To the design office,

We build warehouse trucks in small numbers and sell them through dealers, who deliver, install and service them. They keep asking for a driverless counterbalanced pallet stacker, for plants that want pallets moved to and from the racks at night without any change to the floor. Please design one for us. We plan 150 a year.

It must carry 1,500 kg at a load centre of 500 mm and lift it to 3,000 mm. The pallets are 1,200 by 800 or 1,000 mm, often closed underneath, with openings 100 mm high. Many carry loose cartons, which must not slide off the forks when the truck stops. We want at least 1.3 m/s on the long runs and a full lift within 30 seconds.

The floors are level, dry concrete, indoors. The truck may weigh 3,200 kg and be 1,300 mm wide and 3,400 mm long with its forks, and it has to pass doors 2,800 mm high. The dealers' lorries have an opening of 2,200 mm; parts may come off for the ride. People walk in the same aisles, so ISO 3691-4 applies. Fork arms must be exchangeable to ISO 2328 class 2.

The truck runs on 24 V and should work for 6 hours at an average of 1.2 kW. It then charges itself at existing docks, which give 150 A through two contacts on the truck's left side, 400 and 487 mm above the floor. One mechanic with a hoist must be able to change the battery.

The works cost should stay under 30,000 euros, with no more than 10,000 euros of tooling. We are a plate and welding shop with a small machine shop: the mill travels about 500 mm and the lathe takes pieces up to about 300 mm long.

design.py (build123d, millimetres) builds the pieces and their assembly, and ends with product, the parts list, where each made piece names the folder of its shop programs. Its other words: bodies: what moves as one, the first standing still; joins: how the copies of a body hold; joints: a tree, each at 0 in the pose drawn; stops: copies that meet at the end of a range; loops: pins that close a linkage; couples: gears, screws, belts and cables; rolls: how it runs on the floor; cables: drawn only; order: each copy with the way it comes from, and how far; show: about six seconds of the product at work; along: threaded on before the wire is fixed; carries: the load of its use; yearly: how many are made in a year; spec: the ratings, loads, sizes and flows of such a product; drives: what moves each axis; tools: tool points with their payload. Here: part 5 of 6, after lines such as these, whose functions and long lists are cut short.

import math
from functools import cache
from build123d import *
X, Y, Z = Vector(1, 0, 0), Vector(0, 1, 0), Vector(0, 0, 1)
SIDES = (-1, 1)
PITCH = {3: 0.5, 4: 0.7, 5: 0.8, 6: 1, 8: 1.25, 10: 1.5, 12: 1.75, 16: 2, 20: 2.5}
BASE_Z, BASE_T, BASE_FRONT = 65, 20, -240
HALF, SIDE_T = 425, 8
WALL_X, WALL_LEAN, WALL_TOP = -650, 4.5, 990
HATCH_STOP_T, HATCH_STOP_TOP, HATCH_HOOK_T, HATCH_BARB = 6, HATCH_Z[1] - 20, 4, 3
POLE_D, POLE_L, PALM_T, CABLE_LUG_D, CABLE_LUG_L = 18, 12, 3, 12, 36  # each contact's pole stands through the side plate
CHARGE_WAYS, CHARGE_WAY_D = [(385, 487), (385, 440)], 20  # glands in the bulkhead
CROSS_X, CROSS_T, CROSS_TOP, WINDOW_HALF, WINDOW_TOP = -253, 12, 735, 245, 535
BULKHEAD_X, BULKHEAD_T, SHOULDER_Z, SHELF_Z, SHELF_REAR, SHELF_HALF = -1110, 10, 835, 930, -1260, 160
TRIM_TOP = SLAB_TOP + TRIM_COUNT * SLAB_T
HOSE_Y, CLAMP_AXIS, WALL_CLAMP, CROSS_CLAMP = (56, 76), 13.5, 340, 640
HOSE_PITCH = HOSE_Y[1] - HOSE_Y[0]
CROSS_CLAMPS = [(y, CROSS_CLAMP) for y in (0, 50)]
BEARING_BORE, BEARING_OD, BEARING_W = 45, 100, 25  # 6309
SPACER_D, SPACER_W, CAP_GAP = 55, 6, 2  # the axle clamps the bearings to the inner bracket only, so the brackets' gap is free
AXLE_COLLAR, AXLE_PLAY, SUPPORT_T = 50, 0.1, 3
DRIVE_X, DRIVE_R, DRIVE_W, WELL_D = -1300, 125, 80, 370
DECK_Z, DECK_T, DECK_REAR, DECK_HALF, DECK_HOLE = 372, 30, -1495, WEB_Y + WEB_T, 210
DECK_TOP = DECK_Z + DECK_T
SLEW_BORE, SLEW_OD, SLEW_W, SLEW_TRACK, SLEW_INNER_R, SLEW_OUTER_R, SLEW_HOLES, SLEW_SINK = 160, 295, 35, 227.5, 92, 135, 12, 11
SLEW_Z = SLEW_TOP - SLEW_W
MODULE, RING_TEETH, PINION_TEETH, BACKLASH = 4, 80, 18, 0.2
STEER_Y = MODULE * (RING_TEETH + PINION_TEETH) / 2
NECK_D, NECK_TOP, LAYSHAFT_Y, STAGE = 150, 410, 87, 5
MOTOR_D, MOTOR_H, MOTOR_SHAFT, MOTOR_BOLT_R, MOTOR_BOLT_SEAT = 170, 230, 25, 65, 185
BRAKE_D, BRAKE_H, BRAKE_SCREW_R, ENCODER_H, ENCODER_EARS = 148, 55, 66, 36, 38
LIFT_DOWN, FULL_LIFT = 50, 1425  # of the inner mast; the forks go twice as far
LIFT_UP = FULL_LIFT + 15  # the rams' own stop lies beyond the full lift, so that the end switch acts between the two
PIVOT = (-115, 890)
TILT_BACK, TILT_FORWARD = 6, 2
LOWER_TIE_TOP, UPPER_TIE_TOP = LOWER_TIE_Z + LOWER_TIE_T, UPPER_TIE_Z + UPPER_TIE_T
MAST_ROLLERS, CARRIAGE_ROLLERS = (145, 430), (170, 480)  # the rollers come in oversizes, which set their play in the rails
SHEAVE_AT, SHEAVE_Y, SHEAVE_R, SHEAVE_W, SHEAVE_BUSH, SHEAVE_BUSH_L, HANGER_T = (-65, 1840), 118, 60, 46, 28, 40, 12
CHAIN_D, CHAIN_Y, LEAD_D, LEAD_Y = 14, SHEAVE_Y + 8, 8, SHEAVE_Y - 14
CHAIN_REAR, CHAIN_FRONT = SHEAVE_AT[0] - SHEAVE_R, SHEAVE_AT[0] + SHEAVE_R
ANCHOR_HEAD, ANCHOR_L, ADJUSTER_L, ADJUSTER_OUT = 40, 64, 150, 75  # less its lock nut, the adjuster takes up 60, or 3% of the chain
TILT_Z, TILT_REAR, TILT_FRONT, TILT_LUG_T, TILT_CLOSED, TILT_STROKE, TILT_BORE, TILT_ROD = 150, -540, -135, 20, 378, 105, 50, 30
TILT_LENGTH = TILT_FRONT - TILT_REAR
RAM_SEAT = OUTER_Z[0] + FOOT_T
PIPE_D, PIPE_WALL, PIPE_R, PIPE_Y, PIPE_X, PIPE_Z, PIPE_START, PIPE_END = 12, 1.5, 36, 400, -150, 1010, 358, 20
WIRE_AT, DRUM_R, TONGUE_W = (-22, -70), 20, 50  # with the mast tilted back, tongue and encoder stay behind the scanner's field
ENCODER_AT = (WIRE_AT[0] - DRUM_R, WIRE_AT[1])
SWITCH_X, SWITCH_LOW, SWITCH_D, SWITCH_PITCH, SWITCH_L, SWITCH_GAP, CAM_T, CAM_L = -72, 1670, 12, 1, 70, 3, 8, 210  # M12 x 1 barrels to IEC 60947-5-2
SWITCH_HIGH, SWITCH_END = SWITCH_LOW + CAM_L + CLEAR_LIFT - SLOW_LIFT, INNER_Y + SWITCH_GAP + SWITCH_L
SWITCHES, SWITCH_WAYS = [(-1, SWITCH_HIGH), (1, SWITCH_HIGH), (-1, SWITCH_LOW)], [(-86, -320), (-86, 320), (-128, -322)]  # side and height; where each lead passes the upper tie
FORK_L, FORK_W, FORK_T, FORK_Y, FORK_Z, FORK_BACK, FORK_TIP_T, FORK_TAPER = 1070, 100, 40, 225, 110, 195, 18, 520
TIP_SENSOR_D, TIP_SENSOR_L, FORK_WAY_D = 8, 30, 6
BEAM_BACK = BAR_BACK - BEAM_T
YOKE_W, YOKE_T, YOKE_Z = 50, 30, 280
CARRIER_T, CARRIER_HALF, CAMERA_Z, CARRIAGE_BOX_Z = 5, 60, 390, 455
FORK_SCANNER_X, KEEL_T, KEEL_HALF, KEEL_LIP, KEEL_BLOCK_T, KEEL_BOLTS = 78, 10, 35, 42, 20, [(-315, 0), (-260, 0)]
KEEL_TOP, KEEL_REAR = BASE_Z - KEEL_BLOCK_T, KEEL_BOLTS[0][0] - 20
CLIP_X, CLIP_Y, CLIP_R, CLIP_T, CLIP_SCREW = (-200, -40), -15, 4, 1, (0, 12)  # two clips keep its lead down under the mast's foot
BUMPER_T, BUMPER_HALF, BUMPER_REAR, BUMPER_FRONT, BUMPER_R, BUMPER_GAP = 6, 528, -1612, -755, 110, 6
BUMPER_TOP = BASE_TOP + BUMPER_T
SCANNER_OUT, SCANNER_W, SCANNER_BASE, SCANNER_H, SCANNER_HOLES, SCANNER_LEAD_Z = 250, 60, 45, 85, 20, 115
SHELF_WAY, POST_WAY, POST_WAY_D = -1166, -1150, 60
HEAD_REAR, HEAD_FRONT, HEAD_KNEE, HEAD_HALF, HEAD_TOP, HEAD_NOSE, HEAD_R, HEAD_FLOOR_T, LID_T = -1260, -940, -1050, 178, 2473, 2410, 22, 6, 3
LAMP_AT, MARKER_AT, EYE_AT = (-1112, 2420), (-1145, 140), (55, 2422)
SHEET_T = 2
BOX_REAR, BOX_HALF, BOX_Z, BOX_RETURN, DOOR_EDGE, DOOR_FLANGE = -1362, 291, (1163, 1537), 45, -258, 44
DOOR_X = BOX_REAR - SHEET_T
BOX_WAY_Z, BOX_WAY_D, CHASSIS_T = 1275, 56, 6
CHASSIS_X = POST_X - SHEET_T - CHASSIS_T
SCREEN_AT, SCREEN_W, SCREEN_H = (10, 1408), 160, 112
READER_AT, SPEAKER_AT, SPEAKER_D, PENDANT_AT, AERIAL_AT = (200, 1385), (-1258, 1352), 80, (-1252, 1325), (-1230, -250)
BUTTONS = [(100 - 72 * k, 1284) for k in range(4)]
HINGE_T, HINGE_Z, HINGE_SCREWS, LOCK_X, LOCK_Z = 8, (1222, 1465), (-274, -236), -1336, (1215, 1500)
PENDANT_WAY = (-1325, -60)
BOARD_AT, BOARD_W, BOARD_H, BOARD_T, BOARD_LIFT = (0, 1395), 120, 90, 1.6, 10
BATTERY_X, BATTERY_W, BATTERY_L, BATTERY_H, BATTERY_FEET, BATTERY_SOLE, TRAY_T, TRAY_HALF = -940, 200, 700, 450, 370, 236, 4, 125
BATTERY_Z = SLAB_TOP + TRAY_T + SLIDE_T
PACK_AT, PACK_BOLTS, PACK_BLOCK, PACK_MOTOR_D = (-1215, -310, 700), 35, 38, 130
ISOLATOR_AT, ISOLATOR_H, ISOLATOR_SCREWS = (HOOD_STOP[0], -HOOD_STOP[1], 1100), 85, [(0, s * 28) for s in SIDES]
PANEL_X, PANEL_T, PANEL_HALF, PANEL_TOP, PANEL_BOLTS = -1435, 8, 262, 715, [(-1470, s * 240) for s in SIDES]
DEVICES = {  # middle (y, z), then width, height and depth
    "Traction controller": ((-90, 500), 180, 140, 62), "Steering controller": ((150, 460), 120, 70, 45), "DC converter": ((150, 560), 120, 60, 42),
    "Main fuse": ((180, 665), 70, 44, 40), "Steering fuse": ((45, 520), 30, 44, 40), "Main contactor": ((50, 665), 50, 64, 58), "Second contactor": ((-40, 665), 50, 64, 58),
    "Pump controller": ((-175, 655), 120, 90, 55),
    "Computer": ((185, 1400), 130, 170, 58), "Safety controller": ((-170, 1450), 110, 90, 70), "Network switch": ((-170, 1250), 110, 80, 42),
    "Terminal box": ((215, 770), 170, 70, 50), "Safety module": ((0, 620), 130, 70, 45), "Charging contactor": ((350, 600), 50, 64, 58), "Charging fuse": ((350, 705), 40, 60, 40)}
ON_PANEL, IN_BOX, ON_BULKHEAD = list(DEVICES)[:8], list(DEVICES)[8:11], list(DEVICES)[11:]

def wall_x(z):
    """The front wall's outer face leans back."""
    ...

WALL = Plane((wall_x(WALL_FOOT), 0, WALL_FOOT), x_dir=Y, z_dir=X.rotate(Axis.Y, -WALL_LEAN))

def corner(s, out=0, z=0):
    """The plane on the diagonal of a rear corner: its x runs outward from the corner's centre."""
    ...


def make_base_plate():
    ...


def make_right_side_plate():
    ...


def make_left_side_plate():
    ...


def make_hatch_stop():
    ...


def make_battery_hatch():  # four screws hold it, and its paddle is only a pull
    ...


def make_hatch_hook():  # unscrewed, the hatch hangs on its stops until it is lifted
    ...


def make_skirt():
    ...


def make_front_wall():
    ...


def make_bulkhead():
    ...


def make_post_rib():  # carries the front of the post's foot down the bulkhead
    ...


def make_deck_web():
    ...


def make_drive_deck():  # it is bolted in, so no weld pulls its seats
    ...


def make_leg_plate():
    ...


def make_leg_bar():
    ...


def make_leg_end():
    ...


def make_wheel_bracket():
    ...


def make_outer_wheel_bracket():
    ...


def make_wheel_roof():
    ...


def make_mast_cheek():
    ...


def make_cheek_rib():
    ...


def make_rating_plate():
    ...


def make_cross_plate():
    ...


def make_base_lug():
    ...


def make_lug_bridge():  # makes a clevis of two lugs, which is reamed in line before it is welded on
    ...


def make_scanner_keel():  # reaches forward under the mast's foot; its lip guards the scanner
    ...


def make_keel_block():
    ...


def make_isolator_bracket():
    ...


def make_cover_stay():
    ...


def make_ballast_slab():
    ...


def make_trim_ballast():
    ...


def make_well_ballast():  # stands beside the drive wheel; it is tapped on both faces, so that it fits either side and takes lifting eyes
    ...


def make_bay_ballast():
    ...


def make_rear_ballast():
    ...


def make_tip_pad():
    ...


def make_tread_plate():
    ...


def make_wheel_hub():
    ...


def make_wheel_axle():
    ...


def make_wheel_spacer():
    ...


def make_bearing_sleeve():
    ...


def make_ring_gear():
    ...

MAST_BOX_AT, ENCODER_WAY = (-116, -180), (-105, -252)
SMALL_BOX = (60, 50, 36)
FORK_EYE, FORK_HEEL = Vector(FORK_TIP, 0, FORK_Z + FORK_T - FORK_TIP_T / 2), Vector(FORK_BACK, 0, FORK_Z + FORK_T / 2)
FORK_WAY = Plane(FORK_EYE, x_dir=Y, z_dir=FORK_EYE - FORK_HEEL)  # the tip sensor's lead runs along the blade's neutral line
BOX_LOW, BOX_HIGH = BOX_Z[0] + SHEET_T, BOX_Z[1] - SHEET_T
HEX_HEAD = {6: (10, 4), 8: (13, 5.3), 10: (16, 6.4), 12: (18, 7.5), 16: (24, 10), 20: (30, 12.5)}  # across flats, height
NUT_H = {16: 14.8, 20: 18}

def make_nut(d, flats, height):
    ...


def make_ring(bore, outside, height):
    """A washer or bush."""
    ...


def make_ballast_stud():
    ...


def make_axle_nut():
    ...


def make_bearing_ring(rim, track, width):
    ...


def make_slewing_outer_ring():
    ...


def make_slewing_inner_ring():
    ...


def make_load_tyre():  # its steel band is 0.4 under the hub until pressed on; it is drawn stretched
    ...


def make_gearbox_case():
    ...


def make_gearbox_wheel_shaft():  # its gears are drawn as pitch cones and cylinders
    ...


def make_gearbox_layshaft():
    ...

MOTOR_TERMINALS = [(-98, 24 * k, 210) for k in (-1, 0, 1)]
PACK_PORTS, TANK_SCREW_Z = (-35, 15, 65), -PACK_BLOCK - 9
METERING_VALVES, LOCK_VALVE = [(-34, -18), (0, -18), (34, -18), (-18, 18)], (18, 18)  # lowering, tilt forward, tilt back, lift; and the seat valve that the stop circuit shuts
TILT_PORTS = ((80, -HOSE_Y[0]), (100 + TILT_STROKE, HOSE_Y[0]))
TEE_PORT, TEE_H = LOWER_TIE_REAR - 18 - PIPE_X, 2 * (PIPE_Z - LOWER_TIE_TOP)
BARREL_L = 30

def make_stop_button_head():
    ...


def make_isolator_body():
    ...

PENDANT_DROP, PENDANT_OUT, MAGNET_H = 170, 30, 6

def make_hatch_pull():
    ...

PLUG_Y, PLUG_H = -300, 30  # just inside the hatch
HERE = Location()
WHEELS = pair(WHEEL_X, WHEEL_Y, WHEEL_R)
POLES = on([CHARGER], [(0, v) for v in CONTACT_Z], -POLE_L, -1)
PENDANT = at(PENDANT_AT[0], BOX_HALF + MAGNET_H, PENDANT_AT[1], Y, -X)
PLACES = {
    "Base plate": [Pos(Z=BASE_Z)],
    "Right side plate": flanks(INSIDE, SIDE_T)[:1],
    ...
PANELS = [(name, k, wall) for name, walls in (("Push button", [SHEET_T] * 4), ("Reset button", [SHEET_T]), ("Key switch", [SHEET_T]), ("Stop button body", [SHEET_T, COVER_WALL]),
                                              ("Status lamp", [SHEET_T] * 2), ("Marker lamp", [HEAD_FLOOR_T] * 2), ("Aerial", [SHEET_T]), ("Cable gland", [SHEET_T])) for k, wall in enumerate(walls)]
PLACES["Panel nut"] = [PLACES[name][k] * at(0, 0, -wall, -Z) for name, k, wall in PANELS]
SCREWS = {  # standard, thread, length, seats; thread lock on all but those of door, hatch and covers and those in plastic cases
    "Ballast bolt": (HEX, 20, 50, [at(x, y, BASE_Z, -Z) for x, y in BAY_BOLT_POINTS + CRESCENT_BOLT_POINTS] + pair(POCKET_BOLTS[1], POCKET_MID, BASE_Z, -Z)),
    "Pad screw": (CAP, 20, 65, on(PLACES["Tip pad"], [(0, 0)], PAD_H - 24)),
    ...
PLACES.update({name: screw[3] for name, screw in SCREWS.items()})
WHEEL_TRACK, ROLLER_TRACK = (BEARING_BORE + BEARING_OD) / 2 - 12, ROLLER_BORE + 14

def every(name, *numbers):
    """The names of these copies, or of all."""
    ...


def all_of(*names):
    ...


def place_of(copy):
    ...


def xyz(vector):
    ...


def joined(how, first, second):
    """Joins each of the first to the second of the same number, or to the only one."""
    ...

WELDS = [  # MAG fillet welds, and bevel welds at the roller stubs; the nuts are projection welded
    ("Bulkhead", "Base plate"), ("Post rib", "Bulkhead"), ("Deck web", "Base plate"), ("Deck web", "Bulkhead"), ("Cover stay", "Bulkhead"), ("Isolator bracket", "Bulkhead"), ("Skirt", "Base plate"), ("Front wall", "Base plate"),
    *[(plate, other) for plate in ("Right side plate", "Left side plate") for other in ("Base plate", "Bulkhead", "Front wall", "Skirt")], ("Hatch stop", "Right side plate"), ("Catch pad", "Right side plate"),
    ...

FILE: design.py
PRESSED = [("Load tyre", "Wheel hub"), ("Wheel bearing outer ring", "Wheel hub"), ("Guide roller inner ring", "Roller stub"), ("Thrust pad", "Roller stub"), ("Trunnion ring", "Trunnion hub"), ("Sheave bush", "Sheave"), ("Rod bush", "Ram gland"),
           (every("Cable bush", 1, 2, 3), "Upper tie"), (["Cable bush-4"], "Lower tie"), (every("Cable bush", 5, 6), "Chain yoke"), ("Guide bush", "Upper tie"),
           ("Traction rotor", "Gearbox input pinion"), ("Brake disc", "Traction rotor")]  # the last two slide on splines
JOINS = [*[join for a, b in WELDS for join in joined("weld", a, b)], *[join for a, b in PRESSED for join in joined("press", a, b)],
         *joined("snap", "Pin circlip", "Pivot pin"), *joined("snap", "Roller circlip", "Roller stub"), *joined("glue", "Rating plate", ["Mast cheek-2"]), *joined("magnet", "Pendant magnet", "Box shell"), *joined("rests", "Stop tube", "Ram piston"),
         *joined("glue", "Contact edge", "Bumper rim"),  # it clips into a rail that is bonded to the rim
         *joined("crimp", all_of("Right oil pipe", "Left oil pipe"), "Ram elbow"), *joined("crimp", all_of("Right oil pipe", "Left oil pipe"), "Oil tee")]  # cutting rings under union nuts, which can be undone


def hinge(name, base, moves, point, axis, **more):
    return {"name": name, "type": "hinge", "on": base, "moves": moves, "at": xyz(point), "axis": xyz(axis), **more}


def slide(name, base, moves, point, axis, span):
    return {"name": name, "type": "slide", "on": base, "moves": moves, "at": xyz(point), "axis": xyz(axis), "range": span}


UNSCREWED = 26 * 360
JOINTS = [
    hinge("steering", "chassis", "steered unit", (DRIVE_X, 0, SLEW_Z + SLEW_W / 2), Z, range=[-90, 90]),
    hinge("steering pinion", "chassis", "steering pinion", (DRIVE_X, STEER_Y, DECK_Z), Z),
    hinge("traction", "steered unit", "drive wheel", (DRIVE_X, 0, DRIVE_R), Y),
    hinge("layshaft", "steered unit", "layshaft", (DRIVE_X, LAYSHAFT_Y, 230), Z),
    hinge("traction rotor", "steered unit", "traction rotor", (DRIVE_X, 0, NECK_TOP), Z),
    *[hinge(f"{hand} load wheel", "chassis", f"{hand} load wheel", place.position, Y) for hand, place in zip(("right", "left"), WHEELS)],
    hinge("tilt", "chassis", "outer mast", (PIVOT[0], 0, PIVOT[1]), Y, range=[-TILT_BACK, TILT_FORWARD]),
    hinge("tilt barrel", "chassis", "tilt barrel", (TILT_REAR, 0, TILT_Z), Y, range=[-2, 2]),
    slide("tilt rod", "tilt barrel", "tilt rod", (TILT_FRONT, 0, TILT_Z), X, [TILT_CLOSED - TILT_LENGTH, TILT_CLOSED + TILT_STROKE - TILT_LENGTH]),
    slide("lift", "outer mast", "inner mast", (0, 0, MAST_ROLLERS[1]), Z, [-LIFT_DOWN, LIFT_UP]),
    slide("carriage", "inner mast", "carriage", (0, 0, CARRIAGE_ROLLERS[1]), Z, [-LIFT_DOWN, LIFT_UP]),
    *[hinge(f"{hand} sheave", "inner mast", f"{hand} sheave", place.position, Y) for hand, place in zip(("right", "left"), PLACES["Sheave"])],
    *[hinge(f"roller {k}", "inner mast" if k < 5 else "carriage", f"roller {k}", place.position, Y) for k, place in enumerate(PLACES["Guide roller outer ring"], 1)],
    *[hinge(f"door screw {k}", "chassis", f"door screw {k}", place.position, Y, type="screw", pitch=PITCH[5], range=[0, UNSCREWED], comes_out=True) for k, place in enumerate(PLACES["Door screw"], 1)],
    hinge("box door", "chassis", "box door", (DOOR_X - HINGE_T, DOOR_EDGE, HINGE_Z[0]), Z, range=[0, 180], after={f"door screw {k}": UNSCREWED for k in (1, 2)}),
    hinge("battery catch", "chassis", "battery catch", PLACES["Battery catch"][0].position, Y, holds_by="hand"),
]
COUPLES = [
    {"follows": "steering pinion", "drive": "steering", "ratio": -RING_TEETH / PINION_TEETH, "between": ["Steering pinion-1", "Ring gear-1"]},
    {"follows": "layshaft", "drive": "traction", "ratio": STAGE, "between": ["Gearbox layshaft-1", "Gearbox wheel shaft-1"], "unit": True},
    {"follows": "traction rotor", "drive": "layshaft", "ratio": -STAGE, "between": ["Gearbox input pinion-1", "Gearbox layshaft-1"], "unit": True},
    {"follows": "carriage", "drive": "lift", "ratio": 1, "cable": True},  # by two leaf chains, which are drawn as round cables
    *[{"follows": f"roller {k + 1}", "drive": "lift" if k < 4 else "carriage", "between": [f"Guide roller outer ring-{k + 1}", f"{'Outer' if k < 4 else 'Inner'} rail-{k // 2 % 2 + 1}"], "friction": True} for k in range(8)],
]
DRIVES = [
    {"joint": "traction", "by": ["Traction stator-1", "Traction rotor-1"], "rated": 235, "peak": 650, "speed": 688, "brake": True},  # 10 N m x 25 x 0.94; 1.5 m/s
    {"joint": "steering", "by": ["Steering motor-1", "Steering shaft-1"], "rated": 300, "peak": 600, "speed": 60},  # 72 N m x 80 / 18 x 0.95
    {"joint": "lift", "by": ["Ram barrel-1", "Ram rod-1"], "rated": 46400, "peak": 52600, "speed": 60, "brake": True},  # two rods of 40 at 190 bar less 5 in the lines, and at 210; a rated pallet asks 160 of the pump; the brake is the check valve
    {"joint": "tilt", "by": ["Tilt barrel-1", "Tilt rod-1"], "rated": 21800, "peak": 23200, "speed": 2.5, "brake": True},  # bore 50 at 150 and 160 bar on an arm of 740, tilting back; the brake is the holding valves
]


def cable(d, *way, finish="black rubber"):
    """A cable round these corners. to() changes some coordinates of the corner before; a name says which body carries the corners after it."""
    body, corners = "chassis", []
    for item in way:
        if isinstance(item, str):
            body = item
        else:
            corners.append((body, Vector(*[item.get(axis, v) for axis, v in zip("xyz", corners[-1][1])]) if isinstance(item, dict) else Vector(item)))
    ways = [(b - a).normalized() for (_, a), (_, b) in zip(corners, corners[1:])]
    through = [(*corners[0], ways[0])]
    for (body, corner), come, go in zip(corners[1:], ways, ways[1:]):
        reach = max(3.3 * d * math.tan(math.radians(come.get_angle(go)) / 2), d)
        through += [(body, corner - come * reach, come), (body, corner + go * reach, go)]
    return {"d": d, "finish": finish, "through": [[body, xyz(point), xyz(way)] for body, point, way in [*through, (*corners[-1], ways[-1])]]}


def over_sheave(d, y, before, after, finish="black rubber"):
    """By the corners before up the outer mast, over a sheave, and down to the corners after on the carriage."""
    turn = [["inner mast", xyz((SHEAVE_AT[0] - SHEAVE_R * math.cos(a), y, SHEAVE_AT[1] + SHEAVE_R * math.sin(a))), xyz((math.sin(a), 0, math.cos(a)))] for a in (k * math.pi / 4 for k in range(5))]
    return {"d": d, "finish": finish, "through": cable(d, *before)["through"] + turn + cable(d, "carriage", *after)["through"]}


def port(name, face, along=0, out=20):
    """A terminal on the top, foot, left or right of a boxed device, that far out from its panel."""
    _, width, height, _ = DEVICES[name]
    y, z = {"top": (along, height / 2), "foot": (along, -height / 2), "left": (width / 2, along), "right": (-width / 2, along)}[face]
    return PLACES[name][0].position + Vector(-out, y, z)


def board_plug(y, edge=-1):
    return Vector(CHASSIS_X - BOARD_LIFT - BOARD_T - 4, BOARD_AT[0] + y, BOARD_AT[1] + edge * (BOARD_H / 2 - 4))


def tail(name, k=0):
    """The terminals at the back of a 22 mm device."""
    return (PLACES[name][k] * Pos(Z=-BARREL_L)).position


def through_skirt(s, *outs, z=SCANNER_LEAD_Z):
    return [corner(s, out, z).origin for out in outs]


def down_wall(y, foot):
    """Down the inside of the front wall, through its clamp."""
    return [(wall_x(z) - (SIDE_T + CLAMP_AXIS) / math.cos(math.radians(WALL_LEAN)), y, z) for z in (TRIM_TOP + 75, foot)]


def up_cross_plate(y):
    """Forward between the ballast, and up the cross plate through its clamp."""
    return [dict(x=CROSS_X + CROSS_T + CLAMP_AXIS), dict(y=y, z=CROSS_CLAMP - 70), dict(z=CROSS_CLAMP + 80)]


def from_pole(k):
    """From a charging contact's lug along the side plate, past the battery's end, to its gland."""
    y, z = CHARGE_WAYS[k]
    return [(POLES[k] * Pos(CABLE_LUG_L, 0, CABLE_LUG_D / 2)).position, dict(x=-975), dict(x=-1030, z=z), dict(x=-1080, y=y)]


def from_switch(k, out):
    """Out of a mast switch's end, and over to its bush in the upper tie."""
    s, z = SWITCHES[k]
    return ["outer mast", (SWITCH_X, s * SWITCH_END, z), dict(y=s * (SWITCH_END + out)), (*SWITCH_WAYS[k], max(z - 70, SWITCH_LOW))]


def door_lead(d, start, lane, back, *rest):
    """Along the door at the height lane to its hinges, round a hanging loop that lets it open, and on into the box at x = back."""
    loop = [dict(z=BOX_LOW + 12), dict(x=back), dict(z=lane)]
    return cable(d, "box door", start, dict(x=BOX_REAR + 50), *[dict(z=lane)] * (lane != start.Z), dict(y=DOOR_EDGE + (lane - BOX_LOW) / 4), "chassis", *loop, *rest)


to, PLUS, HOSE = dict, "red rubber", 12
TRACTION_UNIT, MAIN, SECOND, PUMP, TERMINALS, SAFETY, MONITOR = "Traction controller", "Main contactor", "Second contactor", "Pump controller", "Terminal box", "Safety controller", "Safety module"
CHARGE_SWITCH = "Charging contactor"
PLUG_TOP, WAY_IN, BOX_FACE = BATTERY_Z + BATTERY_H + PLUG_H, CHASSIS_X - 44, BEAM_BACK - CARRIER_T
MAST_BOX_TOP, CARRIAGE_BOX_FOOT = LOWER_TIE_TOP + SMALL_BOX[2], CARRIAGE_BOX_Z - SMALL_BOX[1] / 2
PACK_OUT = [Vector(PACK_AT) + Vector(x, 83, 0) for x in PACK_PORTS]
TILT_IN = [(TILT_REAR + x - 12, y, TILT_Z) for x, y in TILT_PORTS]
ISOLATOR_IN, ISOLATOR_OUT = (Vector(ISOLATOR_AT) + Vector(x, 34, z) for x, z in ((12, -65), (-12, -35)))

# Rails and drivers
# Each lead ends in a keyed plug or a cable lug, which isn't drawn
# 24 V battery (350 Ah, BMS and fuse inside) -> plug -> isolator on the hood -> main fuse 250 A -> main contactor -> second contactor, 35 mm2; the truck only creeps while it lifts:
#   traction controller 350 A -> traction motor by U, V, W (25 mm2, 150 A lasting); it reads the encoder's first output
#   pump controller 250 A -> pump motor (180 A), 35 mm2, at the speed that the height encoder asks for; it also drives the lift selector, which is shut while the mast tilts, and the lowering and two tilt valves
#   fuse 60 A -> steering driver 50 A -> steering motor (21 A, 45 A peak) and its absolute encoder, one hybrid cable
# 24 V control rail, 12.5 A: branch fuse 20 A -> DC converter, which the key switches on -> terminal box (fused outlets) -> scanners, mast and carriage boxes, and up the post to the control box
#   IO board (2 A): status and marker lamps, speaker, four push buttons, card reader, pendant; computer: screen; network switch: lidar and both cameras, each by a cable of its own
# Stop circuit, two channels: two stop buttons, key, reset, contact edge, scanners and mast switches -> safety controller -> safety module -> both contactors' coils (their mirror contacts are read back),
#   the brake (1.7 A) and the pack's seat valve. The module reads speed and steering angle from encoder outputs of its own; they choose the scanners' fields, and it stops the truck above these speeds:
#   1.5 m/s with the drive leading; 0.8 m/s forks first; both only while the two right mast switches are on their cam (forks at 300 to 450, the fork-side field free and watched), and 0.3 m/s otherwise.
#   With the lower switch alone on the cam the forks are down and hide that field, which is muted only then. Each mast switch has cores of its own to the safety controller; a dead one gives 0.3 m/s.
# The left mast switch ends the lift. The height encoder reads the carriage: if that stands still while the lowering valve is open, the chains are going slack, and lowering stops.
# Charging, 150 A, 35 mm2: upper contact -> charging contactor -> fuse 200 A -> the main contactor's input, and so by main fuse and isolator to the battery; lower contact -> the traction controller's minus.
#   The BMS closes that contactor through the terminal box, and only in the dock: elsewhere the contacts are dead.
# CAN joins computer, IO board, the three drivers, BMS, height encoder and inclinometer.
# RS-485 takes the fork-side scanner's distances to the computer, by cores in the leads through the terminal box; they fill the lidar's view while the mast hides it.
POWER = [
    cable(12, (BATTERY_X - 25, PLUG_Y + 20, PLUG_TOP), to(z=960), (-1060, -170, ISOLATOR_IN.Z), to(x=ISOLATOR_IN.X), ISOLATOR_IN, finish=PLUS),
    cable(12, ISOLATOR_OUT, to(y=-170), (-1290, -170, 985), to(y=205), (PANEL_X - 20, 205, 750), port("Main fuse", "top", 25), finish=PLUS),
    cable(12, port("Main fuse", "top", -25), to(z=742), to(y=67), port(MAIN, "top", 17), finish=PLUS),
    cable(12, port(MAIN, "top", -17, 43), to(z=742), to(y=-57), port(SECOND, "top", -17, 43), finish=PLUS),
    cable(12, port(SECOND, "foot", -10, 30), port(TRACTION_UNIT, "top", 40, 30), finish=PLUS),
    cable(12, (BATTERY_X + 25, PLUG_Y + 20, PLUG_TOP), to(z=925), (-980, -205, 925), to(x=-1330), (PANEL_X - 48, -90, 770), port(TRACTION_UNIT, "top", 0, 48)),
    *[cable(d, port(TRACTION_UNIT, "top", y, 30), to(z=port(PUMP, "foot").Z), finish=finish) for d, y, finish in ((12, -40, PLUS), (12, -62, "black rubber"), (5, -78, "black rubber"))],
    cable(12, port(PUMP, "top", -15), to(z=770), (-1370, -300, 860), (PACK_AT[0] - PACK_MOTOR_D / 2 + 1, -300, 860), finish=PLUS),
    cable(12, port(PUMP, "top", -40), to(z=760), (-1380, -320, 820), (PACK_AT[0] - PACK_MOTOR_D / 2 + 1, -320, 820)),
    *[cable(10, port(TRACTION_UNIT, "top", y * 0.6, 32), to(z=815), (-1340, y - 70, 895), (-1245, y - 20, 885), (-1275, y, 785), "steered unit", (DRIVE_X + x, y, 770), to(z=NECK_TOP + z), finish="orange rubber") for x, y, z in MOTOR_TERMINALS],
    cable(8, port(SECOND, "foot", 15, 30), to(z=600), to(y=45), port("Steering fuse", "top", 0, 30), finish=PLUS),
    cable(8, port("Steering fuse", "foot", 0, 30), to(z=460), port("Steering controller", "right", 0, 30), finish=PLUS),
    cable(8, port(TRACTION_UNIT, "left", -58, 30), port("Steering controller", "right", -18, 30)),
    cable(8, port("Steering controller", "left"), to(y=245), to(z=750), (-1400, 225, 750), (-1400, STEER_Y, DECK_TOP + 190), to(x=DRIVE_X - 60)),
    cable(6, port("Main fuse", "foot"), port("DC converter", "top", 30), finish=PLUS),
    cable(6, port(TRACTION_UNIT, "left", 60), port("DC converter", "right")),
    cable(8, port("DC converter", "top", -45, 8), to(z=770), (-1240, 150, 794), (BULKHEAD_X - 50, 150, 794))]
CHARGE_LEADS = [
    cable(12, *from_pole(0), to(x=BULKHEAD_X - 105), port(CHARGE_SWITCH, "top", 17, 105) - Z * 8, to(x=BULKHEAD_X - DEVICES[CHARGE_SWITCH][3]), finish=PLUS),
    cable(12, port(CHARGE_SWITCH, "top", -10), port("Charging fuse", "foot", -10), finish=PLUS),
    cable(12, port("Charging fuse", "top", 10), to(z=815), (-1330, 330, 815), (PANEL_X - 44, 235, 750), to(y=118), to(z=DEVICES[MAIN][0][1]), port(MAIN, "left", 0, 44), finish=PLUS),
    cable(12, *from_pole(1), to(x=-1200), (-1400, 345, 512), (PANEL_X - 48, 280, 512), port(TRACTION_UNIT, "left", 12, 48)),
    cable(5, port(CHARGE_SWITCH, "right", 0, 35), to(y=292), port(TERMINALS, "foot", 77, 35))]
ENCODER_TOP = NECK_TOP + MOTOR_H + BRAKE_H + ENCODER_H

STOP_LEADS = [
    *[cable(5, port(MONITOR, "left", z, 30), to(y=y), to(z=top), to(x=-1400), (PANEL_X - 6, DEVICES[name][0][0], top), port(name, "top", 0, 6)) for name, z, y, top in ((MAIN, 0, 112, 728), (SECOND, 15, 102, 762))],
    cable(5, port(MONITOR, "top", 45, 10), to(z=815), (-1200, 70, 870), to(x=-1290), (-1290, 55, 800), "steered unit", (DRIVE_X - 30, 45, 750), to(z=ENCODER_TOP - ENCODER_H)),
    cable(5, port(MONITOR, "top", 30, 10), to(z=815), (-1200, 40, 855), (DRIVE_X + 6, 16, 855), to(z=815), "steered unit", (DRIVE_X + 6, 16, ENCODER_TOP)),
    cable(5, port(MONITOR, "left", -15, 30), to(y=STEER_Y), to(z=680), to(x=DRIVE_X), to(z=DECK_TOP + 245)),
    cable(4, port(MONITOR, "right", 0, 30), to(y=-160), to(x=-1365), to(z=PACK_AT[2] + LOCK_VALVE[1]), to(y=PACK_AT[1] + LOCK_VALVE[0]), to(x=PACK_AT[0] - 112)),
    cable(6, port(TERMINALS, "foot", 60), to(z=430), (-1400, 290, 430), *through_skirt(1, 104, z=400), *through_skirt(1, 104, SCANNER_OUT - SCANNER_W / 2)),
    cable(6, port(TERMINALS, "foot", -70), to(z=700), to(y=-200), to(z=430), to(x=-1400), *through_skirt(-1, 104, z=430), *through_skirt(-1, 104, SCANNER_OUT - SCANNER_W / 2)),
    cable(6, port(TERMINALS, "top", -45), to(z=900), to(x=-790), *down_wall(-HOSE_PITCH / 2, 260), (-672, -52, 100), to(x=BASE_FRONT + 6), to(y=CLIP_Y, z=KEEL_TOP + CLIP_R), to(x=FORK_SCANNER_X - SCANNER_W / 2)),
    cable(4, port(TERMINALS, "foot", 70), to(z=440), (-1400, 300, 440), *through_skirt(1, 116, z=410), *through_skirt(1, 116, 196, z=SCANNER_LEAD_Z - 5), (-1560, 300, 108), (BUMPER_REAR - 16, 300, 108), to(z=BUMPER_TOP)),
    cable(5, tail("Stop button body", 1), (-1148, 265, 1000), (BULKHEAD_X - 32, 265, 900), port(TERMINALS, "top", 50, 32))]
CHASSIS_LEADS = [
    cable(6, port(TRACTION_UNIT, "top", -6, 16), to(z=750), (-1390, -60, 850), (DRIVE_X, -60, 870), (DRIVE_X, 0, 830), "steered unit", (DRIVE_X, 0, ENCODER_TOP)),
    cable(5, port(TRACTION_UNIT, "left", -22, 12), port("Steering controller", "right", 18, 12)),
    cable(6, (BULKHEAD_X - 50, 175, 794), to(x=-1330), (PANEL_X - 16, 0, 800), (PANEL_X - 16, -84, 770), port(TRACTION_UNIT, "top", 6, 16)),
    cable(5, (BATTERY_X - 25, PLUG_Y - 20, PLUG_TOP), to(z=897), (-1062, -240, 885), to(y=275), to(x=BULKHEAD_X - 12), port(TERMINALS, "top", 60, 12)),
    *[cable(4, port(PUMP, "right", 30, 14 + 8 * k), to(y=-275), to(z=745), (-1350, PACK_AT[1] + y, 745), to(z=PACK_AT[2] + z), to(x=PACK_AT[0] - 112)) for k, (y, z) in enumerate(METERING_VALVES)]]
BOX_LEADS = [
    *[cable(d, port(TERMINALS, "right", dz, 34), to(x=SHELF_WAY + 4, y=y), to(z=BOX_WAY_Z + z), *rest) for d, dz, y, z, rest in (
        (10, -20, 14, 8, [to(x=WAY_IN - 30), to(z=1375), to(x=CHASSIS_X - 50, y=-55, z=1480), port(SAFETY, "left", 30, 50)]),
        (6, 10, 4, -4, [to(x=WAY_IN + 6), (WAY_IN + 6, 170, BOX_WAY_Z - 4), port("Computer", "foot", -15, 38)]),
        (8, 0, -12, 10, [to(x=WAY_IN), (WAY_IN + 28, 42, 1315), board_plug(42)]),
        (6, 20, -16, -6, [to(x=WAY_IN + 22), (WAY_IN + 22, -70, 1250), port("Network switch", "left", 0, 22)]))],
    cable(8, port(MONITOR, "top", 0, 34), to(z=820), to(x=SHELF_WAY + 13, z=870), to(z=BOX_WAY_Z + 8), to(x=WAY_IN - 18), to(z=1375), to(x=CHASSIS_X - 40, y=-55, z=1430), port(SAFETY, "left", -20, 40)),
    door_lead(4, tail("Key switch") + Vector(0, 6, 0), 1269, CHASSIS_X - 66, to(y=16, z=BOX_WAY_Z - 14), to(x=SHELF_WAY - 4), to(y=26, z=1200), to(z=838), (-1330, 120, 838), (PANEL_X - 32, 112, 780), port("DC converter", "top", -38, 32)),
    cable(6, board_plug(42, 1), to(z=1470), port("Computer", "right", 70, 16)),
    cable(6, port("Computer", "foot", -40), to(z=1228), port("Network switch", "left", -22)),
    door_lead(5, Vector(DOOR_X + 32, *SCREEN_AT), SCREEN_AT[1], -1277, to(y=60), to(x=CHASSIS_X - 40), port("Computer", "right", SCREEN_AT[1] - DEVICES["Computer"][0][1], 40)),
    cable(4, port("Network switch", "top", -45, 12), to(z=1340), to(x=AERIAL_AT[0], y=AERIAL_AT[1], z=1400), tail("Aerial")),
    cable(4, board_plug(-42, 1), to(z=1455), (-1280, -90, 1455), (-1280, -200, SPEAKER_AT[1]), to(x=SPEAKER_AT[0], y=-230), to(y=28 - BOX_HALF)),
    door_lead(4, Vector(DOOR_X, *READER_AT), READER_AT[1], -1284, to(y=20), to(z=1460), to(x=board_plug(0).X), board_plug(20, 1)),
    *[door_lead(4, tail("Push button", k), 1333 - 5 * k, -1284, to(y=4 - 4 * k), to(x=board_plug(0).X), board_plug(4 - 4 * k)) for k in range(len(BUTTONS))],
    *[door_lead(5, tail(name), lane, CHASSIS_X - 56, to(y=y), port(SAFETY, "foot", y + 170, 56)) for name, lane, y in (("Key switch", 1262, -160), ("Reset button", 1255, -145), ("Stop button body", 1248, -130))],
    cable(6, board_plug(22), to(z=1305), (-1275, 30, 1250), (-1300, -45, 1240), (*PENDANT_WAY, 1205), to(z=1118), (-1405, -55, 1085), (-1448, 20, 985), (-1466, 100, 940), (-1448, 180, 985), (-1402, 265, 1100), (-1330, 325, 1135),
          (PENDANT_AT[0], PENDANT.position.Y + PENDANT_OUT, 1130), to(z=PENDANT_AT[1] - PENDANT_DROP))]
HEAD_LEADS = [cable(d, *start, (WAY_IN + 14, y, BOX_WAY_Z + z), to(x=POST_WAY + x), to(z=top), *rest) for d, start, x, y, z, top, rest in (
    (6, [port("Network switch", "left", 12, 30), to(y=-60)], 12, 0, -20, HEAD_TOP, []),
    (6, [port("Network switch", "left", 25, 30), to(y=-60)], -16, 8, -12, EYE_AT[1], [(-1195, *EYE_AT), to(x=HEAD_REAR + SHEET_T + 30)]),
    *[(4, [board_plug(-28 + 2 * s), to(z=1320)], 12, s * 18, 0, LAMP_AT[1], [(LAMP_AT[0], s * 90, LAMP_AT[1]), tail("Status lamp", k)]) for k, s in enumerate(SIDES)],
    *[(4, [board_plug(-42 + 2 * s), to(z=1320)], 0, s * 5, 21, 2445, [(MARKER_AT[0], s * MARKER_AT[1], 2445), tail("Marker lamp", k)]) for k, s in enumerate(SIDES)])]
UNDER_YOKE = [to(z=205), to(x=52)]
MAST_LEADS = [  # the first three are oil hoses (DN 6, 225 bar), drawn as cables, simplified; they cross over the way by which the battery slides out
    cable(HOSE, PACK_OUT[0], to(y=-180), to(z=940), to(x=-760), *down_wall(-HOSE_Y[1], 115), *up_cross_plate(-HOSE_PITCH / 2), "outer mast", (PIPE_X, 0, 830),  # the bow is its slack for the tilt
          (PIPE_X + TEE_PORT, 0, 925), to(z=PIPE_Z - TEE_H / 2 - 24)),
    cable(HOSE, PACK_OUT[1], to(y=-180), to(z=920), to(x=-775), *down_wall(-HOSE_Y[0], TILT_Z), "tilt barrel", TILT_IN[0]),
    cable(HOSE, PACK_OUT[2], to(y=-180), to(z=900), to(x=-790), *down_wall(HOSE_Y[0], TILT_Z), "tilt barrel", TILT_IN[1]),
    cable(8, port(TERMINALS, "top", -30), to(z=900), to(x=-775), *down_wall(HOSE_PITCH / 2, 260), (-672, 52, 100), *up_cross_plate(HOSE_PITCH / 2), (-238, -10, 800), "outer mast", (-205, MAST_BOX_AT[1], 930), to(z=1075),
          to(x=MAST_BOX_AT[0] - 12), to(z=MAST_BOX_TOP)),
    cable(6, "outer mast", (ENCODER_AT[0] - SMALL_BOX[0] / 2, ENCODER_AT[1], RAM_SEAT + 22), to(x=ENCODER_WAY[0]), to(y=ENCODER_WAY[1]), to(z=1060), to(x=MAST_BOX_AT[0] - 12, y=MAST_BOX_AT[1] - 18), to(z=MAST_BOX_TOP)),
    cable(1.5, "outer mast", (*WIRE_AT, RAM_SEAT + SMALL_BOX[2] + 32), "carriage", to(z=YOKE_Z - 14), finish="steel"),
    *[cable(6, *from_switch(k, 28), to(z=1085), (-100, s * 250, 1085), to(y=MAST_BOX_AT[1] + s * 10), to(z=MAST_BOX_TOP)) for k, s in enumerate(SIDES)],
    cable(6, *from_switch(2, 32), to(z=1100), (MAST_BOX_AT[0] + 2, -250, 1100), to(y=MAST_BOX_AT[1]), to(z=MAST_BOX_TOP)),
    *[over_sheave(CHAIN_D, s * CHAIN_Y, ["outer mast", (CHAIN_REAR, s * CHAIN_Y, UPPER_TIE_TOP + ADJUSTER_OUT + ANCHOR_HEAD), to(z=1750)],
                  [(CHAIN_FRONT, s * CHAIN_Y, 400), to(z=YOKE_Z + YOKE_T + ANCHOR_HEAD)], "blackened steel") for s in SIDES],  # leaf chains BL534
    over_sheave(LEAD_D, -LEAD_Y, ["outer mast", (MAST_BOX_AT[0] - 12, MAST_BOX_AT[1] + 18, MAST_BOX_TOP), to(z=1065), to(x=-190), to(z=930), to(x=CHAIN_REAR, y=-LEAD_Y), to(z=UPPER_TIE_TOP)],
                [(CHAIN_FRONT, -LEAD_Y, 340), *UNDER_YOKE, to(z=330), (BOX_FACE - 20, -20, 330), to(z=CARRIAGE_BOX_FOOT)]),
    over_sheave(LEAD_D, LEAD_Y, [port("Network switch", "left", -11, 30), to(y=-60), (WAY_IN, -8, BOX_WAY_Z - 11), to(x=SHELF_WAY + 4), to(y=-40, z=1180), to(z=885), (BULKHEAD_X - 36, 205, 900), to(x=-760),  # Ethernet with power
                                 *down_wall(HOSE_Y[1], 115), *up_cross_plate(CROSS_CLAMPS[1][0] + HOSE_PITCH / 2), (-238, 80, 800), "outer mast", (CHAIN_REAR, LEAD_Y, 900), to(z=UPPER_TIE_TOP)],
                [(CHAIN_FRONT, LEAD_Y, 340), *UNDER_YOKE, to(z=CAMERA_Z), to(x=BEAM_BACK + 20), to(y=SMALL_BOX[0] / 2)]),
    *[cable(4, "carriage", *[p + Y * s * FORK_Y for p in (FORK_WAY.offset(-2 - TIP_SENSOR_L).origin, FORK_HEEL - FORK_WAY.z_dir * 20)], (BOX_FACE - 12, s * 90, 175), to(z=CARRIAGE_BOX_Z), to(y=s * SMALL_BOX[0] / 2)) for s in SIDES]]
CABLES = POWER + STOP_LEADS + CHASSIS_LEADS + BOX_LEADS + HEAD_LEADS + MAST_LEADS + CHARGE_LEADS

OUT, IN = "outward", "inward"


def put(copies, way=None, travel=300, path=None, **more):
    """Steps for these copies. They come along their own z, from that way, from outside or inside on their own side, or by a path drawn for the left side."""
    steps = []
    for copy in every(copies) if isinstance(copies, str) else copies:
        unit = [copy] if isinstance(copy, str) else copy
        place = HERE if unit[0][0] == "@" else place_of(unit[0])
        s = -1 if place.position.Y < -1 else 1
        come = {"path": [[x, s * y, z] for x, y, z in path]} if path else {"from": xyz(Y * s if way is OUT else Y * -s if way is IN else way or Plane(place).z_dir), "travel": travel}
        steps.append({"put": unit, **come, **more})
    return steps


def unit(*names, numbers=()):
    """The parts of a bought unit go in together."""
    return [list(parts) for parts in zip(*(every(name, *numbers) for name in names))]


def first(*copies):
    return [{"put": list(copies)}]


def group(name, *steps):
    return [{"group": name, "steps": [step for some in steps for step in some]}]


def screwed(*names):
    return [step for name in names for step in put(name, travel=SCREWS[name][2] + 10)]


def panel(name, *numbers, path=None):
    """A device from the front of its panel, then its nut from behind."""
    parts = unit(name, "Stop button head", numbers=numbers) if name == "Stop button body" else every(name, *numbers)
    nuts = [f"Panel nut-{n}" for n, (device, k, _) in enumerate(PANELS, 1) if device == name and (not numbers or k + 1 in numbers)]
    return put(parts, travel=40) + put(nuts, travel=35, path=path)


def rollers(*numbers):
    return put(unit("Guide roller inner ring", "Guide roller outer ring", numbers=numbers), travel=60) + put(every("Roller circlip", *numbers), travel=40) + put(every("Thrust pad", *numbers), travel=40)


def wheel_fork(k):
    """It is welded aside, and drilled in line before it goes on the leg."""
    return group(f"wheel fork {k}", first(f"Leg end-{k}"), put([f"Wheel bracket-{k}", f"Outer wheel bracket-{k}"], X), put([f"Wheel roof-{k}"], Z)) + put([f"@wheel fork {k}"], X)


def clevis(bridge, plate, numbers, way):
    """Two plates are welded to their bridge aside, and reamed in line before they go on."""
    return group(f"clevis of {bridge}", first(bridge), *[put([f"{plate}-{k}"], Y * s, 50) for k, s in zip(numbers, SIDES)]) + put([f"@clevis of {bridge}"], way)


def load_wheel(k):
    s, inner, outer = SIDES[k - 1], 2 * k - 1, 2 * k
    rings = lambda n: unit("Wheel bearing inner ring", "Wheel bearing outer ring", numbers=[n])
    return (group(f"wheel {k}", first(f"Wheel hub-{k}"), put([f"Load tyre-{k}"]), put(rings(inner), IN, 100), put([f"Bearing sleeve-{k}"], OUT, 100), put(rings(outer), OUT, 100),
                  put([f"Wheel spacer-{k}"], IN, 30), put([f"Support washer-{k}"], OUT, 30))
            + put([f"@wheel {k}"], X) + put([f"Wheel axle-{k}"], Y * s) + put([f"Axle nut-{k}"], travel=20) + put([f"Axle screw-{k}"], travel=30))


def ram(k):
    one = lambda name: [f"{name}-{k}"]
    return (group(f"gland {k}", first(*one("Ram gland")), put(one("Rod seal"), Z, 50), put(one("Rod wiper"), Z, 30), put(one("Rod bush"), -Z, 40), put(one("Gland O-ring"), -Z, 40))
            + group(f"rod {k}", first(*one("Ram rod")), put(one("Ram piston"), -Z, 60), put(one("Piston screw"), travel=100), put(one("Stop tube"), Z, 1800), put(one("Rod cone"), Z, 30))
            + group(f"ram {k}", first(*one("Ram barrel")), put(one("Ram foot"), -Z, 60), put(one("Ram head"), Z, 60), put(one("Port boss")), put([f"@rod {k}"], Z, 1700), put([f"@gland {k}"], Z, 450), put(one("Ram elbow")),
                    put(one("Bleed plug"), travel=20)))


def lifted(height):
    """The inner mast at this height; the chains turn the sheaves."""
    return {"lift": height, **{f"{hand} sheave": -round(math.degrees(height / SHEAVE_R)) for hand in ("right", "left")}}


OVER_SCANNER = [(70, 0, 0), (0, 0, 80), (700, 0, 0)]
CHASSIS_STEPS = [
    first("Base plate-1"), put("Bulkhead", Z), put("Post rib", X), put("Deck web", Z, 400), put(all_of("Cover stay", "Isolator bracket"), -X), put("Skirt", -X, 400), put("Right side plate", -Y), put(all_of("Hatch stop", "Catch pad"), Y, 30), put("Left side plate", Y),
    put("Front wall", X), clevis("Lug bridge-1", "Base lug", (1, 2), Z), put("Leg bar", Z), put("Cross plate", Z), put("Mast cheek", Z, 1000), put("Cheek rib", OUT), put("Leg plate", OUT), wheel_fork(1), wheel_fork(2),
    put("Rating plate"), screwed("Cheek bolt"), put("Skirt grommet", travel=30), put(every("Hose clamp", 4, 5) + every("Hose clamp bolt", 4, 5), travel=60), put(every("Hose clamp", 1, 2, 3) + every("Hose clamp bolt", 1, 2, 3), path=[xyz(WALL.z_dir * -70), (0, 0, 800)]),
    group("keel", first("Scanner keel-1"), put(["Safety scanner-3"]), put("Cable clip"), screwed("Fork scanner screw", "Clip screw"), put("Keel block")), put(["@keel"], -Z), put("Keel bolt", path=[(0, 0, 100), (600, 0, 0)]),
    put(all_of("Ballast slab", "Trim ballast"), Z, 1100), put("Ballast stud", travel=1000), put("Ballast washer", travel=400), put("Ballast nut", travel=400), put("Bay ballast", Z, 1000), put(all_of("Rear ballast", "Well ballast"), path=[(0, 0, 340), (-500, 0, 0)]),
    put("Tip pad"), screwed("Ballast bolt", "Pad screw"),
    put(unit("Tilt barrel", "Tilt rod"), path=OVER_SCANNER), put(["Pivot pin-1"], path=[(0, 84, 0), (0, 0, 1100)]), put(["Pin circlip-1", "Pin screw-1"], path=[(0, 20, 0), (0, 0, 1100)]), load_wheel(1), load_wheel(2)]
DRIVE_STEPS = [
    put("Drive deck", -X, 500), screwed("Deck bolt"), put(all_of(*ON_BULKHEAD, "Charging gland"), travel=50), put(every("Controller screw")[2 * len(ON_PANEL):], travel=20),
    put(unit("Slewing bearing outer ring", "Slewing bearing inner ring"), -Z, 400), screwed("Slewing outer screw"),
    group("wheel drive", first(*all_of("Gearbox case", "Gearbox wheel shaft", "Gearbox layshaft", "Gearbox input pinion")), put(unit("Drive wheel centre", "Drive tyre"), -Y), screwed("Wheel bolt"), put("Ring gear", Z)),
    group("steering drive", first("Steering motor-1", "Steering shaft-1"), put("Pinion key", X, 60), put("Steering pinion", -Z, 60), put("Pinion washer", travel=40), screwed("Pinion screw")),
    put(["@steering drive"], path=[(0, 0, 130), (-400, 0, 0)]), put("Steering motor screw", path=[(0, 0, 290), (-400, 0, 0)]),
    put(["@wheel drive"], -Z, 500), put("Slewing inner screw", path=[(0, 0, 125), (-400, 0, 0)]), put("Steering buffer", travel=40),
    put(unit("Traction stator", "Traction rotor"), path=[(0, 0, 70), (-400, 0, 0)]), put("Motor bolt", path=[(0, 0, 290), (-400, 0, 0)]), put(unit("Brake body", "Brake disc"), Z, 100), screwed("Brake screw"), put("Traction encoder", Z, 50), screwed("Encoder screw"),
    group("power pack", first("Power pack-1", "Oil tank-1"), screwed("Tank screw")), put(["@power pack"], -X, 500), screwed("Pack bolt"),
    group("power panel", first("Power panel-1"), put(all_of(*ON_PANEL), travel=80), put(every("Controller screw")[:2 * len(ON_PANEL)], travel=20)), put(["@power panel"], -X), screwed("Panel screw"),
    put(unit("Isolator body", "Isolator knob"), -X), screwed("Isolator screw")]
MAST_STEPS = [
    group("carriage", first("Carriage beam-1"), put("Carriage arm", -X), put(["Carriage beam-2"], X), put("Chain yoke", -X), put(all_of("Lower fork bar", "Upper fork bar"), X), put("Sensor carrier", Z, 500), put(every("Roller stub", 5, 6, 7, 8), travel=40),
          rollers(5, 6, 7, 8), put("Wire eye", travel=30), put(["Junction box-2", "Pallet camera-1"], travel=60), put(every("Sensor screw", 5, 6, 7, 8), travel=20),
          put("Chain anchor", travel=80), put(every("Anchor nut", 5, 6, 7, 8), travel=50), put(every("Cable bush", 5, 6), travel=40)),
    group("inner mast", first("Crown plate-1"), *[clevis(f"Chain keeper-{k}", "Sheave hanger", numbers, -Z) for k, numbers in ((1, (3, 1)), (2, (2, 4)))],
          put("Inner rail", -Z), put(all_of("Crown bar", "Inner tie", "Switch cam"), -X), put(every("Roller stub", 1, 2, 3, 4), travel=40), rollers(1, 2, 3, 4),
          *[group(f"sheave {k}", first(f"Sheave-{k}"), put([f"Sheave bush-{k}"], travel=60)) + put([f"@sheave {k}"], X) for k in (1, 2)], put(every("Pivot pin", 3, 4), IN, 90), put(every("Pin circlip", 3, 4) + every("Pin screw", 3, 4), travel=20),
          put(["@carriage"], -Z, 700)),
    ram(1), ram(2), group("oil pipes", first("Oil tee-1"), put("Right oil pipe", -Y, 40), put("Left oil pipe", Y, 40)),
    group("mast", first("Mast foot-1"), clevis("Lug bridge-2", "Mast lug", (1, 2), Z), put("Outer rail", X), put(all_of("Lower tie", "Upper tie", "Tie gusset", "Gusset back", "Trunnion lug"), -X), put("Trunnion hub"),
          put(unit("Trunnion ring", "Trunnion ball"), travel=60),
          put(["@ram 1"], path=[(0, 0, 25), (0, -300, 0)]), put(["@ram 2"], path=[(0, 0, 25), (0, 300, 0)]), put("Ram clamp", OUT), screwed("Clamp screw"), put(["@oil pipes"], path=[(0, 0, 25), (-400, 0, 0)]), screwed("Tee screw"),
          put(["Height encoder-1", "Junction box-1"], travel=100), put(every("Sensor screw", 1, 2, 3, 4), travel=20), put(every("Cable bush", 1, 2, 3, 4) + all_of("Guide bush", "Cable tensioner"), travel=40),
          *[group(f"adjuster {k}", first(f"Chain adjuster-{k}"), put([f"Anchor nut-{k}"], -Z, 100)) + put([f"@adjuster {k}"], Z, 100) for k in (1, 2)], put(every("Anchor nut", 3, 4), travel=70),
          put(["@inner mast"], Z, 2000), screwed("Rod screw"), put("Mast switch", travel=80), put("Switch nut", travel=30)),
    put(["@mast"], path=OVER_SCANNER), put("Trunnion pin"), screwed("Trunnion screw"), put(["Pivot pin-2", "Pin screw-2"], path=[(0, 84, 0), (-70, 0, 0), (0, 0, 2000)]), put(["Pin circlip-2"], travel=30), put("Tread plate", Z, 1000), screwed("Tread screw"),
    *[group(f"fork {k}", first(f"Fork-{k}"), put([f"Fork tip sensor-{k}"], travel=40)) + put([f"@fork {k}"], Y * s, 500) for k, s in enumerate(SIDES, 1)], put("Fork latch", travel=60),
    group("backrest", first("Backrest rail-1"), put(["Backrest side-1"], -Y), put(["Backrest side-2"], Y), put(["Backrest rail-2"], Z), put("Backrest slat", X)), put(["@backrest"], Z, 600), screwed("Backrest bolt")]
OUTFIT_STEPS = [
    group("tray", first("Battery tray-1"), put(all_of("Tray end", "Tray rail"), Z), put("Slide strip", -Y, 800), screwed("Slide screw")), put(["@tray"], Z, 800), screwed("Tray screw"),
    put("Battery", -Y, 1000), screwed("Battery screw"), put(all_of("Battery catch", "Catch screw"), travel=30),
    group("charging plate", first(*all_of("Charging plate", "Charging contact")), put("Cable lug", travel=20), screwed("Pole bolt")), put(["@charging plate"], Y), screwed("Charging plate screw"),
    group("hatch", first("Battery hatch-1"), put("Hatch hook", Y, 30)), put(["@hatch"], path=[(0, 0, HATCH_BARB), (0, -300, 0)]), screwed("Hatch screw"), put("Hatch pull"), screwed("Pull screw"),
    group("bumper", first("Bumper plate-1"), put("Bumper rim", -X, 1000), put("Scanner guard"), put("Guard grommet", travel=30), put("Contact edge", -X, 1000), put(every("Safety scanner", 1, 2), -X), screwed("Scanner screw")),
    put(["@bumper"], -X, 1000), put("Bumper boss", travel=30), screwed("Bumper bolt"), put("Scanner canopy", travel=50), screwed("Canopy screw"),
    group("lid", first("Head lid-1"), put("Navigation lidar"), screwed("Lidar screw")),
    group("post back", first("Post back-1"), put("Post nut", travel=20)),
    group("post", first("Post foot-1"), put("Post channel", Z), put(["@post back"], -X), put("Head floor", Z), put("Head band", Z), put("Head grommet"), panel("Marker lamp"), panel("Status lamp"), put("Obstacle camera", X, 30), screwed("Camera screw"),
          put("Head pillar"), put(["@lid"], Z), screwed("Lid screw")),
    put(["@post"], Z), screwed("Post screw"),
    put("Rear cover", -X, 600), put(every("Cover washer", 1, 2, 3, 4), travel=20), screwed("Cover screw"),
    group("hood", first("Hood-1"), panel("Stop button body", 2)), put(["@hood"], path=[(0, 0, 135), (150, 0, 0), (0, 1000, 0)]), put(every("Cover washer", 5, 6, 7, 8), travel=20), screwed("Hood screw"),
    group("box chassis", first("Box chassis-1"), put(all_of(*IN_BOX)), screwed("Computer screw"), put("Board pillar"), put("IO board"), screwed("Board screw")),
    group("box", first("Box shell-1"), put(all_of("Speaker nut", "Door nut") + every("Hinge nut", 1, 2, 3, 4), travel=20), put("Box floor", -Z), put("Box roof", Z), panel("Aerial", path=[(0, 0, -35), (0, -60, 0), (-300, 0, 0)]), panel("Cable gland"), put(["@box chassis"], -X), put("Speaker"), screwed("Speaker screw")),
    put(["@box"], -X), screwed("Box screw"), put("Box grommet"),
    group("door", first("Box door-1"), put(every("Hinge nut", 5, 6, 7, 8) + every("Lock rosette"), travel=20), put(unit("Screen case", "Screen glass")), put("Card reader"), screwed("Door device screw"), panel("Push button"), panel("Reset button"), panel("Key switch"), panel("Stop button body", 1)),
    put(["@door"], -X), put(unit("Hinge base", "Hinge leaf")), screwed("Hinge screw", "Door screw"), group("pendant", first("Pendant-1"), put("Pendant magnet", -Y, 20)), put(["@pendant"], Y)]

if __name__ == "__main__":
    assembly = Compound(children=[
        PLACES["Base plate"][0] * make_base_plate(),  # Base plate-1
        PLACES["Right side plate"][0] * make_right_side_plate(),  # Right side plate-1
        PLACES["Left side plate"][0] * make_left_side_plate(),  # Left side plate-1
        *[place * make_hatch_stop() for place in PLACES["Hatch stop"]],  # Hatch stop
        PLACES["Battery hatch"][0] * make_battery_hatch(),  # Battery hatch-1
        *[place * make_hatch_hook() for place in PLACES["Hatch hook"]],  # Hatch hook
        PLACES["Hatch pull"][0] * make_hatch_pull(),  # Hatch pull-1
        PLACES["Skirt"][0] * make_skirt(),  # Skirt-1
        PLACES["Front wall"][0] * make_front_wall(),  # Front wall-1
        PLACES["Bulkhead"][0] * make_bulkhead(),  # Bulkhead-1
        *[place * make_post_rib() for place in PLACES["Post rib"]],  # Post rib
        *[place * make_deck_web() for place in PLACES["Deck web"]],  # Deck web
        PLACES["Drive deck"][0] * make_drive_deck(),  # Drive deck-1
        *[place * make_leg_plate() for place in PLACES["Leg plate"]],  # Leg plate
        *[place * make_leg_bar() for place in PLACES["Leg bar"]],  # Leg bar
        *[place * make_leg_end() for place in PLACES["Leg end"]],  # Leg end
        *[place * make_wheel_bracket() for place in PLACES["Wheel bracket"]],  # Wheel bracket
        *[place * make_outer_wheel_bracket() for place in PLACES["Outer wheel bracket"]],  # Outer wheel bracket
        *[place * make_wheel_roof() for place in PLACES["Wheel roof"]],  # Wheel roof
        *[place * make_mast_cheek() for place in PLACES["Mast cheek"]],  # Mast cheek
        *[place * make_cheek_rib() for place in PLACES["Cheek rib"]],  # Cheek rib
        PLACES["Rating plate"][0] * make_rating_plate(),  # Rating plate-1
        PLACES["Cross plate"][0] * make_cross_plate(),  # Cross plate-1
        *[place * make_base_lug() for place in PLACES["Base lug"]],  # Base lug
        *[place * make_lug_bridge() for place in PLACES["Lug bridge"]],  # Lug bridge
        PLACES["Scanner keel"][0] * make_scanner_keel(),  # Scanner keel-1
        PLACES["Keel block"][0] * make_keel_block(),  # Keel block-1
        *[place * make_cover_stay() for place in PLACES["Cover stay"]],  # Cover stay
        PLACES["Isolator bracket"][0] * make_isolator_bracket(),  # Isolator bracket-1
        PLACES["Isolator body"][0] * make_isolator_body(),  # Isolator body-1
        PLACES["Isolator knob"][0] * make_stop_button_head(),  # Isolator knob-1
        *[place * make_ballast_slab() for place in PLACES["Ballast slab"]],  # Ballast slab
        *[place * make_trim_ballast() for place in PLACES["Trim ballast"]],  # Trim ballast
        *[place * make_well_ballast() for place in PLACES["Well ballast"]],  # Well ballast
        *[place * make_ballast_stud() for place in PLACES["Ballast stud"]],  # Ballast stud
        *[place * make_ring(21, 37, 3) for place in PLACES["Ballast washer"]],  # Ballast washer
        *[place * make_nut(20, HEX_HEAD[20][0], NUT_H[20]) for place in PLACES["Ballast nut"]],  # Ballast nut
        *[place * make_bay_ballast() for place in PLACES["Bay ballast"]],  # Bay ballast
        *[place * make_rear_ballast() for place in PLACES["Rear ballast"]],  # Rear ballast
        *[place * make_tip_pad() for place in PLACES["Tip pad"]],  # Tip pad
        PLACES["Tread plate"][0] * make_tread_plate(),  # Tread plate-1
        *[place * make_wheel_hub() for place in PLACES["Wheel hub"]],  # Wheel hub
        *[place * make_load_tyre() for place in PLACES["Load tyre"]],  # Load tyre
        *[place * make_wheel_axle() for place in PLACES["Wheel axle"]],  # Wheel axle
        *[place * make_bearing_ring(BEARING_BORE, WHEEL_TRACK, BEARING_W) for place in PLACES["Wheel bearing inner ring"]],  # Wheel bearing inner ring
        *[place * make_bearing_ring(BEARING_OD, WHEEL_TRACK, BEARING_W) for place in PLACES["Wheel bearing outer ring"]],  # Wheel bearing outer ring
        *[place * make_bearing_sleeve() for place in PLACES["Bearing sleeve"]],  # Bearing sleeve
        *[place * make_wheel_spacer() for place in PLACES["Wheel spacer"]],  # Wheel spacer
        *[place * make_ring(BEARING_BORE + 0.1, SPACER_D, SUPPORT_T) for place in PLACES["Support washer"]],  # Support washer
        *[place * make_axle_nut() for place in PLACES["Axle nut"]],  # Axle nut
        PLACES["Slewing bearing outer ring"][0] * make_slewing_outer_ring(),  # Slewing bearing outer ring-1
        PLACES["Slewing bearing inner ring"][0] * make_slewing_inner_ring(),  # Slewing bearing inner ring-1
        PLACES["Ring gear"][0] * make_ring_gear(),  # Ring gear-1
        PLACES["Gearbox case"][0] * make_gearbox_case(),  # Gearbox case-1
        PLACES["Gearbox wheel shaft"][0] * make_gearbox_wheel_shaft(),  # Gearbox wheel shaft-1
        PLACES["Gearbox layshaft"][0] * make_gearbox_layshaft(),  # Gearbox layshaft-1
